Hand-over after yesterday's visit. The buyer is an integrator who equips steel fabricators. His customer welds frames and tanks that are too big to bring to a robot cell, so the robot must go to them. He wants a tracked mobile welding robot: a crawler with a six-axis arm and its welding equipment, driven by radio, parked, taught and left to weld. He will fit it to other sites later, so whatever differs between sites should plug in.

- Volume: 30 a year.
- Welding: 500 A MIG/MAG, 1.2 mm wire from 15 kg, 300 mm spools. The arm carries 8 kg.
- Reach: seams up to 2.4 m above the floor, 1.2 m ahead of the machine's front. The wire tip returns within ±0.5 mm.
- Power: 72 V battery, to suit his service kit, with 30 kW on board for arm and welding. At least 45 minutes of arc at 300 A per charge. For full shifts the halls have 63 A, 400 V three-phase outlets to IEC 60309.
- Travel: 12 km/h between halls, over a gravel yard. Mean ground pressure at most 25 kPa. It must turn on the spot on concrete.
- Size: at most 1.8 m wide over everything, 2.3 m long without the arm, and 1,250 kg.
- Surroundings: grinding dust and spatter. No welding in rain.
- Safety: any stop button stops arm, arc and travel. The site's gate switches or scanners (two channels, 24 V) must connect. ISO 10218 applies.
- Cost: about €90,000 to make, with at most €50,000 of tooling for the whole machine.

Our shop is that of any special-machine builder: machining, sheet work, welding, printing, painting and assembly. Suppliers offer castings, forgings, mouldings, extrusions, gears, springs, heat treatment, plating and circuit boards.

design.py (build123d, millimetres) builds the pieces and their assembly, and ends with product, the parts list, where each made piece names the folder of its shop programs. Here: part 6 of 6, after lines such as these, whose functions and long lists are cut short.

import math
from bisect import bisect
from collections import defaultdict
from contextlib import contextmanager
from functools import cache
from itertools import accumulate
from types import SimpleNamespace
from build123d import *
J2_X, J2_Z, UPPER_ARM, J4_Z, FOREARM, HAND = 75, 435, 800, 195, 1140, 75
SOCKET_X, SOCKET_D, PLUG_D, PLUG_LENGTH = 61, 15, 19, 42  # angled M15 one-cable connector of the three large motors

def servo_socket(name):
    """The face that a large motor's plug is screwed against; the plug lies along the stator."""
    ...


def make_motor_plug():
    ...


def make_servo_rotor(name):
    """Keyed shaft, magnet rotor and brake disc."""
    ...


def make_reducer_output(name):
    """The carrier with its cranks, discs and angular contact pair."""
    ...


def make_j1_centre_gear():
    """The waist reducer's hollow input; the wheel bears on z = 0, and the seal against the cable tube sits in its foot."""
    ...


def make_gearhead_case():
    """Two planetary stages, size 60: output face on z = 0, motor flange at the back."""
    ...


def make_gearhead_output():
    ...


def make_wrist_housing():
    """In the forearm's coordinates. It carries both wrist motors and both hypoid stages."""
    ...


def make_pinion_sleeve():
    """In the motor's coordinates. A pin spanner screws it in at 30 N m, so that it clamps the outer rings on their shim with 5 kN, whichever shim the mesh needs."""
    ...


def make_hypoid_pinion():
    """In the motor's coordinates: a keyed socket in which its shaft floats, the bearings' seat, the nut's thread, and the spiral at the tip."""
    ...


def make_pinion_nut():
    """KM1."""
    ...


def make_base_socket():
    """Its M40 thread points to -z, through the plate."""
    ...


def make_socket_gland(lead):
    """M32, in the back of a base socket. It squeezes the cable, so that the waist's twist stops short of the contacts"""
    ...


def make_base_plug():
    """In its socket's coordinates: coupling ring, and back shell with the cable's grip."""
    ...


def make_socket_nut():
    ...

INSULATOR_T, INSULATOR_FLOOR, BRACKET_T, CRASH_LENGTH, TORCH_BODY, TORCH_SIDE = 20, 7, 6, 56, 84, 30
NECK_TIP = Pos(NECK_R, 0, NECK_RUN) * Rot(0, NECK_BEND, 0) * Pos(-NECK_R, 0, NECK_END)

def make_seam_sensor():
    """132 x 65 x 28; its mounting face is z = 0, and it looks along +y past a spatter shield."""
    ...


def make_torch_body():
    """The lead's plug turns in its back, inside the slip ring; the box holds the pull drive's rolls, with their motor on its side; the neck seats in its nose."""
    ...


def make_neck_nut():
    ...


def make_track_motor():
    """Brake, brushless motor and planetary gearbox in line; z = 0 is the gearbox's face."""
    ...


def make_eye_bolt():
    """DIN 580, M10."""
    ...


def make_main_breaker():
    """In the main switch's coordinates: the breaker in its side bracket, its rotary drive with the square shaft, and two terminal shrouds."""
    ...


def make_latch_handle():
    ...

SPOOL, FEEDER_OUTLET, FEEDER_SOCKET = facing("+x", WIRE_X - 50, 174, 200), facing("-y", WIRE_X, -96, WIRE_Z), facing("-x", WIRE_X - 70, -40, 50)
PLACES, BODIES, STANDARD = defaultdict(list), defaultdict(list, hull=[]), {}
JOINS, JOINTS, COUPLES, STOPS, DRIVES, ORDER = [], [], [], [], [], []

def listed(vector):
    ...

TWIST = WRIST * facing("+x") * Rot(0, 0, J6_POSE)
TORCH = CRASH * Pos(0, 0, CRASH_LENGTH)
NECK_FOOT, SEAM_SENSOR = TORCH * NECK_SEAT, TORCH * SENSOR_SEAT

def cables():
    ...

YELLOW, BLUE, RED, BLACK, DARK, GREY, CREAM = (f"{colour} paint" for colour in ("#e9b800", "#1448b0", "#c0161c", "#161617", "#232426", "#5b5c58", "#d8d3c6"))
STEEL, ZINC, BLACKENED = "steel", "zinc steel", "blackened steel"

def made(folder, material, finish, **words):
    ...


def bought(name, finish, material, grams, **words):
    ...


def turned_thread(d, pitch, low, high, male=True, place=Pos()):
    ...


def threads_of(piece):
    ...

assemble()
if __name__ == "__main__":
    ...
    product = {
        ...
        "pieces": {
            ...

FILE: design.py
            "Arm base": made("arm_base", "cast iron", BLACK),
            "Connector plate": made("connector_plate", "mild steel S235", BLACK),
            "Stop buffer": made("stop_buffer", "alloy steel 42CrMo4", BLACKENED),
            "J1 wheel": made("j1_wheel", "case-hardening steel 16MnCr5", STEEL),
            "J1 pinion": made("j1_pinion", "case-hardening steel 16MnCr5", STEEL),
            "Turret": made("turret", "ductile iron", YELLOW),
            "Cable tube": made("cable_tube", "steel C45", STEEL),
            "Turret hood": made("turret_hood", "PA12", YELLOW),
            "Upper arm": made("upper_arm", "aluminium A356", YELLOW),
            "Upper arm lid": made("upper_arm_lid", "aluminium 5052-H32", YELLOW),
            "J2 cap": made("j2_cap", "PA12", YELLOW),
            "J3 cap": made("j3_cap", "PA12", YELLOW),
            "Loom cradle": made("loom_cradle", "PA12", "black plastic"),
            "Loom clamp": made("loom_clamp", "PA12", "black plastic"),
            "Elbow housing": made("elbow_housing", "aluminium A356", YELLOW),
            "J3 motor cover": made("j3_motor_cover", "PA12", YELLOW),
            "Gear lid": made("gear_lid", "PA12", YELLOW),
            "Lid tube": made("lid_tube", "steel C45", STEEL),
            "Cable hood": made("cable_hood", "PA12", "black plastic"),
            "J4 ring": made("j4_ring", "aluminium 6061-T6", BLACK),
            "J4 spindle": made("j4_spindle", "steel C45", STEEL),
            "J4 wheel": made("j4_wheel", "case-hardening steel 16MnCr5", STEEL),
            "J4 pinion": made("j4_pinion", "case-hardening steel 16MnCr5", STEEL),
            "Mesh bush": made("mesh_bush", "steel C45", STEEL),
            "Outer roll spacer": made("outer_roll_spacer", "structural steel S355", STEEL),
            "Inner roll spacer": made("inner_roll_spacer", "structural steel S355", STEEL),
            "Forearm": made("forearm", "aluminium A356", YELLOW),
            "Forearm lid": made("forearm_lid", "PA12", YELLOW),
            "Wrist housing": made("wrist_housing", "aluminium A356", BLACK, threads=threads_of(make_wrist_housing())),
            "Wrist cap": made("wrist_cap", "aluminium 6061-T6", BLACK),
            "Pinion sleeve": made("pinion_sleeve", "aluminium 6061-T6", "aluminium", threads=threads_of(make_pinion_sleeve())),
            "Inner pinion spacer": made("inner_pinion_spacer", "steel C45", STEEL),
            "Outer pinion spacer": made("outer_pinion_spacer", "steel C45", STEEL),
            "Hand": made("hand", "aluminium A356", BLACK),
            "J5 pilot": made("j5_pilot", "steel C45", STEEL),
            "Cross spacer": made("cross_spacer", "steel C45", STEEL),
            "Tool flange": made("tool_flange", "steel C45", BLACKENED),
            "J6 ring": made("j6_ring", "aluminium 6061-T6", BLACK),
            "Torch insulator": made("torch_insulator", "phenolic laminate", "brown plastic"),
            "Sensor bracket": made("sensor_bracket", "aluminium 5052-H32", BLACK),
            "Track": bought("rubber track 230 x 72 x 52 with steel cores", "black rubber", "rubber", 48000),
            "Track motor": bought("brushless traction motor 72 V 5 kW, 16 N m to 3000 rpm, 7000 rpm at most, with 16:1 gearhead and 24 V spring brake", DARK, "steel", 27000, threads=threads_of(make_track_motor())),
            "Track motor output": bought("brushless traction motor 72 V 5 kW, 16 N m to 3000 rpm, 7000 rpm at most, with 16:1 gearhead and 24 V spring brake", "steel", "steel", 2000),
            "Drive bearing inner ring": bought("sealed ball bearing 6207-2RS 35 x 72 x 17", "steel", "steel", 100),
            "Drive bearing outer ring": bought("sealed ball bearing 6207-2RS 35 x 72 x 17", "steel", "steel", 190),
            "Key 10x50": bought("parallel key DIN 6885 A 10 x 8 x 50", "steel", "steel", 30),
            "Wheel bearing inner ring": bought("sealed ball bearing 6005-2RS 25 x 47 x 12", "steel", "steel", 30),
            "Wheel bearing outer ring": bought("sealed ball bearing 6005-2RS 25 x 47 x 12", "steel", "steel", 50),
            "Battery": bought("LiFePO4 traction battery 12 V 180 Ah, 450 A, for six in series, with protection board and thermistor", "grey plastic", "PP", 23000),
            "Track controller": bought("brushless motor controller 72 V 150 A, 300 A peak, with 200 A fuse, quick-stop input and separately fed brake output", "aluminium", "aluminium", 2600),
            "Main contactor": bought("DC contactor 120 V 500 A, 24 V coil, with mirror contact, 6 A make contact and precharge relay", "black plastic", "PA6", 700),
            "Main fuse": bought("fuse 500 A 150 V DC in its holder", "black plastic", "PA6", 250),
            "Fuse block": bought("covered fuse block 125 V DC with ways of 10, 32 and 80 A", "black plastic", "PA6", 300),
            "Minus busbar": bought("covered busbar 600 A on an insulating base", "black plastic", "PA6", 450),
            "Brake chopper": bought("self-powered brake chopper for 72 V, clamps at 90 V, 150 A, with its 0.6 ohm 20 kJ resistor and thermal switch", "aluminium", "aluminium", 1800),
            "Converter": bought("DC converter 72 V to 24 V 15 A", "aluminium", "aluminium", 800),
            "Travel controller": bought("travel controller with 2.4 GHz receiver, two stop contacts and horn output, 24 V 0.5 A, IP65, and its hand transmitter with hold-down drive switch and stop button", "black plastic", "PA6", 500),
            "Inverter": bought("high-frequency isolating inverter 72 V DC to 3 x 400 V, 30 kW at 60% duty, with precharge, output breakers, insulation monitor, fan and thermal cut-out", DARK, "aluminium", 48000),
            "Charger": bought("LiFePO4 battery charger 230 V to 72 V 25 A", "black plastic", "aluminium", 4500),
            "Isolator": bought("battery isolator switch 120 V 500 A", "red plastic", "PA6", 450),
            "Charge socket": bought("DC charging socket 72 V 80 A with lid", "grey plastic", "PA6", 180),
            "Horn": bought("warning horn 24 V 5 W, 100 dB at 1 m, IP65", "black plastic", "ABS", 150),
            "Service socket": bought("CEE appliance inlet 230 V 16 A with lid", "#1560d0 plastic", "PA6", 150),
            "Stop button": bought("emergency stop button 22 mm, two break contacts, 24 V 3 A", "red plastic", "PA6", 70, threads=[turned_thread(22, 1, -12, 0)]),
            "Reset button": bought("push button 22 mm, one make contact, 24 V 3 A", "#1560d0 plastic", "PA6", 40, threads=[turned_thread(22, 1, -12, 0)]),
            "Button nut": bought("ring nut M22 x 1", "black plastic", "PA6", 3, threads=[turned_thread(22, 1, 0, 6, False)]),
            "Welder": bought("MIG/MAG inverter power source 3 x 400 V, 500 A, 12 to 45 V, with gas valve", "#1c56b8 paint", "steel", 48000),
            "Welder end": bought("MIG/MAG inverter power source 3 x 400 V, 500 A, 12 to 45 V, with gas valve", "black plastic", "ABS", 2000),
            "Cooler": bought("torch water cooler 400 V 300 W with pump, tank and flow switch", DARK, "steel", 16000),
            "Feeder": bought("four-roll wire feeder 24 V 100 W with braked spool hub", DARK, "steel", 9000, threads=[turned_thread(40, 3, 99, 114, place=SPOOL)]),
            "Spool": bought("welding wire 1.2 mm, 15 kg on a D300 spool", "copper", "steel", 15700),
            "Spool nut": bought("spool hub nut M40 x 3", "black plastic", "PA6", 60, threads=[turned_thread(40, 3, 100, 116, False)]),
            "Work clamp": bought("pot magnet 45 mm with a 500 A work lead terminal", "brass", "ferrite magnet", 450),
            "Plinth sleeve": bought("spacer sleeve 6.6 x 12 x 94", ZINC, "steel", 58),
            "Plinth cap": bought("ribbed tube plug 100 x 60", "black plastic", "LDPE", 25),
            "Panel spacer": bought("spacer sleeve 6.6 x 12 x 14", ZINC, "steel", 8),
            "Board spacer": bought("nylon spacer sleeve 3.2 x 6 x 10", "white plastic", "PA6", 0.3),
            "Servo drive": bought("AC servo drive 400 V 2 kW, 18 A peak, EtherCAT, safe torque off", "black plastic", "PC", 1600),
            "Robot controller": bought("robot controller with EtherCAT master and welder interface, 24 V 2 A", "aluminium", "aluminium", 2000),
            "Cabinet supply": bought("power supply 400 V to 24 V 10 A", "aluminium", "aluminium", 1000),
            "Drive contactor": bought("contactor 400 V 32 A, 24 V coil, with mirror contact", "grey plastic", "PA6", 450),
            "Safety relay": bought("configurable safety relay 24 V 4 W, category 4: two-channel stop, guard and enabling inputs, mode inputs, monitored reset, four instant and two delayed 6 A outputs", "#f0b400 plastic", "PA6", 380),
            "Welder contactor": bought("contactor 400 V 50 A, 24 V coil, with mirror contact", "grey plastic", "PA6", 850),
            "Breaker": bought("circuit breaker 400 V 3 x 25 A", "white plastic", "PA6", 400),
            "Welder breaker": bought("circuit breaker 400 V 3 x 40 A", "white plastic", "PA6", 400),
            "Control breaker": bought("circuit breaker 400 V 2 x 6 A", "white plastic", "PA6", 250),
            "Braking resistor": bought("braking resistor 47 ohm 300 W with thermal switch", "aluminium", "aluminium", 600),
            "Fan": bought("filter fan 24 V 5 W, 120 mm", "black plastic", "ABS", 350),
            "Vent": bought("outlet filter 140 x 106", "black plastic", "ABS", 90),
            "Side grip": bought("recessed grip 98 x 52", "black plastic", "PA6", 30),
            "Beacon": bought("LED beacon 24 V 3 W", "#f0b400 plastic", "PC", 200),
            "Door gasket": bought("self-adhesive soft EPDM foam gasket 12 x 30", "black rubber", "foam", 90),
            "Main switch": bought("door-coupling rotary handle for an 8 mm shaft, lockable, with door interlock", "black plastic", "PA6", 120),
            "Main breaker": bought("moulded-case circuit breaker and isolator 400 V 3 x 50 A with side bracket, 8 mm shaft and shrouded terminals", "grey plastic", "PA6", 1400, threads=threads_of(make_main_breaker())),
            "Mains inlet": bought("CEE appliance inlet 400 V 63 A with cap and two break contacts that sense the coupler", "red plastic", "PA6", 550),
            "Cable eye": bought("eye bolt DIN 580, M10", ZINC, "steel", 110, threads=threads_of(make_eye_bolt())),
            "Changeover switch": bought("changeover switch 400 V 3 x 63 A: inverter, off, mains", "black plastic", "PA6", 380),
            "Guard socket": bought("keyed panel socket 24 V, 6 poles, with lid", "grey plastic", "PA6", 120),
            "Pendant socket": bought("pendant and service socket panel 24 V", "black plastic", "PA6", 120),
            "Key switch": bought("key switch 22 mm, three positions, 24 V 3 A", "chrome", "zinc", 80, threads=[turned_thread(22, 1, -12, 0)]),
            "Latch body": bought("quarter-turn cabinet latch with lever handle and detent", "black plastic", "zinc", 120),
            "Latch handle": bought("quarter-turn cabinet latch with lever handle and detent", "black plastic", "steel", 140, threads=threads_of(make_latch_handle())),
            "Latch tongue": bought("latch cam 95 mm for an 8 mm square", ZINC, "steel", 115),
            "Large washer M5": bought("large washer DIN 440, 5.5 x 18 x 2", ZINC, "steel", 4),
            "Large washer M8": bought("large washer DIN 440, 9 x 28 x 3", ZINC, "steel", 13),
            "Fixed hinge leaf": bought("cabinet corner hinge 48 mm, 180 degrees", BLACK, "zinc", 50),
            "Door hinge leaf": bought("cabinet corner hinge 48 mm, 180 degrees", BLACK, "zinc", 35),
            "Pendant": bought("teach pendant 24 V 12 W with touch screen, two-channel enabling switch and emergency stop", "#2b2c2e plastic", "PC-ABS", 1300),
            "Pendant stop": bought("teach pendant 24 V 12 W with touch screen, two-channel enabling switch and emergency stop", "red plastic", "PA6", 30),
            "Port grommet": bought("open grommet 60 x 70 for 3 mm sheet", "black rubber", "rubber EPDM", 15),
            "Wall grommet": bought("slit grommet 24 x 50 for 1.5 mm sheet", "black rubber", "rubber EPDM", 15),
            "Conduit grommet": bought("open grommet 24 x 30 for an 8 mm wall", "black rubber", "rubber EPDM", 5),
            "Cable saddle": bought("self-adhesive cable saddle 38 x 38 with its tie", "black plastic", "PA6", 8),
            "Loom socket": bought("keyed round connector M40, 61 poles, 630 V 14 A: insulated panel socket", "black plastic", "aluminium", 110, threads=threads_of(make_base_socket())),
            "Loom gland": bought("cable gland M32 x 1.5 for 15 to 21 mm", "black plastic", "PA6", 20, threads=threads_of(make_socket_gland(20))),
            "Loom plug": bought("keyed round connector M40, 61 poles, 630 V 14 A: cable plug", "black plastic", "aluminium", 150, threads=threads_of(make_base_plug())),
            "Lead socket": bought("central torch connector M40 for 500 A, gas and water: insulated panel socket", "black plastic", "brass", 300, threads=threads_of(make_base_socket())),
            "Lead gland": bought("cable gland M32 x 1.5 for 18 to 25 mm", "black plastic", "PA6", 20, threads=threads_of(make_socket_gland(22))),
            "Lead plug": bought("central torch connector M40 for 500 A, gas and water: cable plug", "black plastic", "brass", 380, threads=threads_of(make_base_plug())),
            "Socket nut": bought("locknut M40 x 1.5", "chrome", "brass", 25, threads=threads_of(make_socket_nut())),
            "J1 reducer case": bought("sealed hollow cycloidal reducer size 50, 32.54:1, 490 N m", BLACK, "steel", 5600),
            "J1 reducer output": bought("sealed hollow cycloidal reducer size 50, 32.54:1, 490 N m", "steel", "steel", 7800),
            "J1 centre gear": bought("sealed hollow cycloidal reducer size 50, 32.54:1, 490 N m", "steel", "steel", 1400, threads=threads_of(make_j1_centre_gear())),
            "J2 reducer case": bought("cycloidal reducer size 80, 141:1, 784 N m", "steel", "steel", 3300),
            "J2 reducer output": bought("cycloidal reducer size 80, 141:1, 784 N m", "steel", "steel", 6000, threads=threads_of(make_reducer_output("J2"))),
            "J2 input gear": bought("cycloidal reducer size 80, 141:1, 784 N m", "steel", "steel", 230),
            "J3 reducer case": bought("cycloidal reducer size 42, 126:1, 412 N m", YELLOW, "steel", 2300),
            "J3 reducer output": bought("cycloidal reducer size 42, 126:1, 412 N m", "steel", "steel", 4000, threads=threads_of(make_reducer_output("J3"))),
            "J3 input gear": bought("cycloidal reducer size 42, 126:1, 412 N m", "steel", "steel", 290),
            "J1 motor": bought("AC servo motor 400 V 1.5 kW 4.8 N m with shaft seal, 24 V brake and absolute encoder", BLACK, "aluminium", 5000, threads=[turned_thread(SOCKET_D, 1, 0, 10, place=servo_socket("J1"))]),
            "J1 rotor": bought("AC servo motor 400 V 1.5 kW 4.8 N m with shaft seal, 24 V brake and absolute encoder", "steel", "steel", 1500),
            "J2 motor": bought("AC servo motor 400 V 2 kW 6.4 N m with shaft seal, 24 V brake and absolute encoder", BLACK, "aluminium", 5700, threads=[turned_thread(SOCKET_D, 1, 0, 10, place=servo_socket("J2"))]),
            "J2 rotor": bought("AC servo motor 400 V 2 kW 6.4 N m with shaft seal, 24 V brake and absolute encoder", "steel", "steel", 1800, threads=threads_of(make_servo_rotor("J2"))),
            "J3 motor": bought("AC servo motor 400 V 1 kW 3.2 N m with shaft seal, 24 V brake and absolute encoder", BLACK, "aluminium", 3900, threads=[turned_thread(SOCKET_D, 1, 0, 10, place=servo_socket("J3"))]),
            "J3 rotor": bought("AC servo motor 400 V 1 kW 3.2 N m with shaft seal, 24 V brake and absolute encoder", "steel", "steel", 1100, threads=threads_of(make_servo_rotor("J3"))),
            "J4 motor": bought("AC servo motor 400 V 400 W 1.3 N m with shaft seal, 24 V brake and absolute encoder", BLACK, "aluminium", 1350),
            "J4 rotor": bought("AC servo motor 400 V 400 W 1.3 N m with shaft seal, 24 V brake and absolute encoder", "steel", "steel", 350),
            "Wrist motor": bought("AC servo motor 400 V 250 W 0.5 N m with shaft seal, 24 V brake and absolute encoder", BLACK, "aluminium", 650),
            "Wrist rotor": bought("AC servo motor 400 V 250 W 0.5 N m with shaft seal, 24 V brake and absolute encoder", "steel", "steel", 150),
            "Motor plug": bought("keyed one-cable servo plug M15, 630 V 14 A", "chrome", "zinc", 30, threads=threads_of(make_motor_plug())),
            "Gearhead": bought("planetary gearbox size 60, 32:1, 44 N m, sealed, 3 arcmin", "aluminium", "steel", 750, threads=threads_of(make_gearhead_case())),
            "Gearhead output": bought("planetary gearbox size 60, 32:1, 44 N m, sealed, 3 arcmin", "steel", "steel", 260, threads=threads_of(make_gearhead_output())),
            "Gearhead input": bought("planetary gearbox size 60, 32:1, 44 N m, sealed, 3 arcmin", "steel", "steel", 90),
            "Roll bearing inner ring": bought("angular contact ball bearing 7816, 80 x 100 x 10, ground for pairing", "steel", "steel", 60),
            "Roll bearing outer ring": bought("angular contact ball bearing 7816, 80 x 100 x 10, ground for pairing", "steel", "steel", 90),
            "Lip seal": bought("rotary lip seal 86 x 100 x 8", "black rubber", "rubber NBR", 25),
            "Flange seal": bought("rotary lip seal 65 x 75 x 4 with dust lip", "black rubber", "rubber FKM", 8),
            "Lid seal": bought("rotary lip seal 55 x 80 x 8", "black rubber", "rubber NBR", 35),
            "Tube seal": bought("rotary lip seal 50 x 58 x 4", "black rubber", "rubber NBR", 5),
            "Loom boot": bought("slit cable grommet 24 x 50", "black rubber", "rubber EPDM", 45),
            "Bend bearing outer ring": bought("crossed roller bearing 35 x 95 x 15, sealed both sides, 8 plain holes in each ring", "steel", "steel", 400),
            "Bend bearing inner ring": bought("crossed roller bearing 35 x 95 x 15, sealed both sides, 8 plain holes in each ring", "steel", "steel", 220),
            "Twist bearing outer ring": bought("crossed roller bearing 60 x 76 x 8", "steel", "steel", 50),
            "Twist bearing inner ring": bought("crossed roller bearing 60 x 76 x 8", "steel", "steel", 40),
            "Cross bearing inner ring": {"bought": "BEARING 6001"},
            "Cross bearing outer ring": {"bought": "BEARING 6001"},
            "Pinion bearing inner ring": bought("angular contact ball bearing 7001, 12 x 28 x 8, ground for pairing", "steel", "steel", 8),
            "Pinion bearing outer ring": bought("angular contact ball bearing 7001, 12 x 28 x 8, ground for pairing", "steel", "steel", 14),
            "Pinion nut": bought("bearing lock nut KM1, M12 x 1", "steel", "steel", 6, threads=threads_of(make_pinion_nut())),
            "Pinion shim": bought("shim ring DIN 988, 22 x 28, 0.3 to 0.7 as the mesh needs", "steel", "steel", 1),
            "J5 crown": bought("hypoid reducer set 60:1, lapped pair", "steel", "steel", 130),
            "J5 pinion": bought("hypoid reducer set 60:1, lapped pair", "steel", "steel", 60, threads=threads_of(make_hypoid_pinion())),
            "J6 crown": bought("hypoid reducer set 15:1, lapped pair", "steel", "steel", 190),
            "J6 pinion": bought("hypoid reducer set 15:1, lapped pair", "steel", "steel", 60, threads=threads_of(make_hypoid_pinion())),
            "Bevel pinion": bought("spiral bevel reducer set 3:1, lapped pair", "steel", "steel", 85, threads=[turned_thread(10, 1.5, 99.5, 109.5)]),
            "Bevel wheel": bought("spiral bevel reducer set 3:1, lapped pair", "steel", "steel", 340),
            "Seam sensor": bought("laser seam tracker 24 V 5 W", BLACK, "aluminium", 390, threads=threads_of(make_seam_sensor())),
            "Crash mount": bought("torch collision sensor 24 V, hollow, with an insulated seat", "aluminium", "aluminium", 600, threads=[turned_thread(30, 1.5, CRASH_LENGTH - 14, CRASH_LENGTH, False)]),
            "Torch body": bought("hollow-wrist push-pull torch mount 500 A, insulated, with a 24 V 40 W wire drive, a rotary coupling for current, gas and water, and a 16-way slip ring", "black plastic", "brass", 1500, threads=threads_of(make_torch_body())),
            "Torch neck": bought("water-cooled robot torch neck 500 A, 45 degrees", "copper", "copper", 190, threads=[turned_thread(16, 1, 5, 15, place=NECK_TIP), turned_thread(8, 1.25, 24, 34, False, NECK_TIP)]),
            "Neck nut": bought("water-cooled robot torch neck 500 A, 45 degrees", "red plastic", "PA6", 30, threads=threads_of(make_neck_nut())),
            "Contact tip": bought("contact tip M8 for 1.2 mm wire", "copper", "copper", 14, threads=[turned_thread(8, 1.25, -8, 0)]),
            "Nozzle": bought("insulated gas nozzle M16 x 1", "copper", "copper", 70, threads=[turned_thread(16, 1, 3, 15, False)]),
            **STANDARD},
        "bodies": dict(BODIES),
        "joins": JOINS,
        "joints": JOINTS,
        "stops": STOPS,
        "couples": COUPLES,
        "rolls": {"along": [1, 0, 0], "wheels": [["right rear wheel", "Black rim-1"]], "driven_by": "right rear wheel"},
        "drives": DRIVES,
        "tools": [{"on": "Tool flange-1", "at": listed((TWIST * Pos(0, 0, HAND)).position), "payload_kg": 8}],
        # 72 V, 450 A: six blocks in series; plus through the 500 A fuse and the isolator, minus through the busbar; 20 mm leads (120 mm2) to the inverter.
        #   Two main contactors in series feed the track controllers (150 A, 300 A peak) by 14 mm leads (50 mm2); each motor has three orange 12 mm phases (35 mm2) and a grey
        #   cable for speed sensor and brake. The controllers interlock travel and arc, so that their currents never add.
        #   Behind the contactors lies the brake chopper: should they open at 15 km/h, it holds the bus at 90 V and takes the crawler's 10.5 kJ.
        #   Ahead of the contactors, the fuse block feeds the converter (10 A) and takes in the charger (230 V inlet, 25 A) and the rear socket (80 A).
        # 24 V, 15 A from the converter: travel controller, radio and horn, the tub's fan, the stop board (4.5 A) with safety relay and guard, and through a make contact of each main contactor the track brakes.
        # One stop chain of two channels runs through the pendant's button, the buttons on cabinet and cover and the radio's stop contacts to the safety relay. The enabling switch, the key switch
        #   and the guard socket, for the work place's gate switch, light curtain or scanner, have inputs of their own. The key selects:
        #   TRAVEL, the tracks alone; TEACH, the arm alone, at 250 mm/s and while the enabling switch is held; AUTO, arm and welder, while both channels of a plugged-in guard are closed.
        #   Two instant outputs each hold one contactor of the arm, one of the welder and one safe torque off input of the servo drives; a third feeds the arm's six brake outputs (0.25 to 0.75 A).
        #   The fourth, RUN, makes the track controllers brake when it drops, in 1.2 s from 15 km/h; 2 s after it the two delayed outputs open the main contactors, and the track brakes close.
        #   Any button thus cuts all eight drives and the arc. Power comes back only by the reset button, and only if all six mirror contacts have closed.
        #   A coupler in the mains inlet breaks both delayed outputs, so that the crawler stands braked while it is plugged in; the cable's stocking grip hangs in the eye on the deck.
        # 3 x 400 V, 43 A by 18 mm cables (4 x 10 mm2): the changeover switch takes it from the inverter (unearthed, with an insulation monitor; a charge gives 30 minutes of arc at
        #   500 A, 55 at 300 A) or, for a shift's work, from the 63 A mains inlet. All of it passes the 50 A main breaker, whose handle keeps the door shut unless it is off. Three branches follow:
        #   the 40 A breaker, two 50 A contactors in series and the welder with its cooler (36 A), all in 10 mm2; the 25 A breaker, two 32 A contactors and, by 12 mm cables (4 mm2),
        #   six servo drives (18 A peak each) with their braking resistor; the 6 A breaker and the cabinet's supply. Only 24 V crosses the door's hinge.
        #   Green-yellow wires bond inverter and inlet to a stud on each of hatch, deck, cover, arm, cabinet, panel and door.
        #   The 20 mm loom plugs into the arm's base and takes phases, encoder and brake of each axis up the arm; it branches in the turret (J1, J2) and the elbow (J3 to J6, torch).
        # 24 V, 10 A from the cabinet's supply: robot controller, pendant, beacon and fan; and by the loom, a 5 mm cable through the hollow wrist and the torch's slip ring,
        #   the seam sensor, the collision mount (a stop input of the controller) and the pull drive (1.7 A), which keeps the wire taut against the feeder's push.
        # 12 to 45 V, 500 A from the welder: by the 22 mm welding lead, with gas and water, to the base's socket and on to the torch; the 18 mm work lead, 6 m long, and its magnet bring the
        #   current back from the workpiece. The welder drives the feeder at 24 V (4 A) by a grey 8 mm cable. The gas comes to the welder by hose, from a bottle beside the work
        "cables": cables(),
        "order": ORDER,
        "show": [{"move": {"right sprocket": 270, "left sprocket": 270}, "seconds": 1.2},
                 {"move": {"waist": -40, "shoulder": 62, "elbow": -22, "forearm": 25, "bend": -10, "twist": -60}, "seconds": 1.5},
                 {"move": {"waist": 26, "shoulder": 62, "elbow": -22, "forearm": -25, "bend": -10, "twist": 60}, "seconds": 2.2, "steady": True},
                 {"move": {"waist": 0, "shoulder": 0, "elbow": 0, "forearm": 0, "bend": 0, "twist": 0}, "seconds": 1.3}],
        "carries": [{"on": ["Tool flange-1"], "newtons": 80}],
        "spec": {"grams": 1140000, "volts": 72, "watts": 30000,
                 "flows": [{"of": "argon", "bar": 0.5, "in": listed((TORCH * Pos(0, 0, 30)).position), "out": listed((NECK_FOOT * NECK_TIP * Pos(6.5, 0, 52)).position), "bore": 2}]},
    }
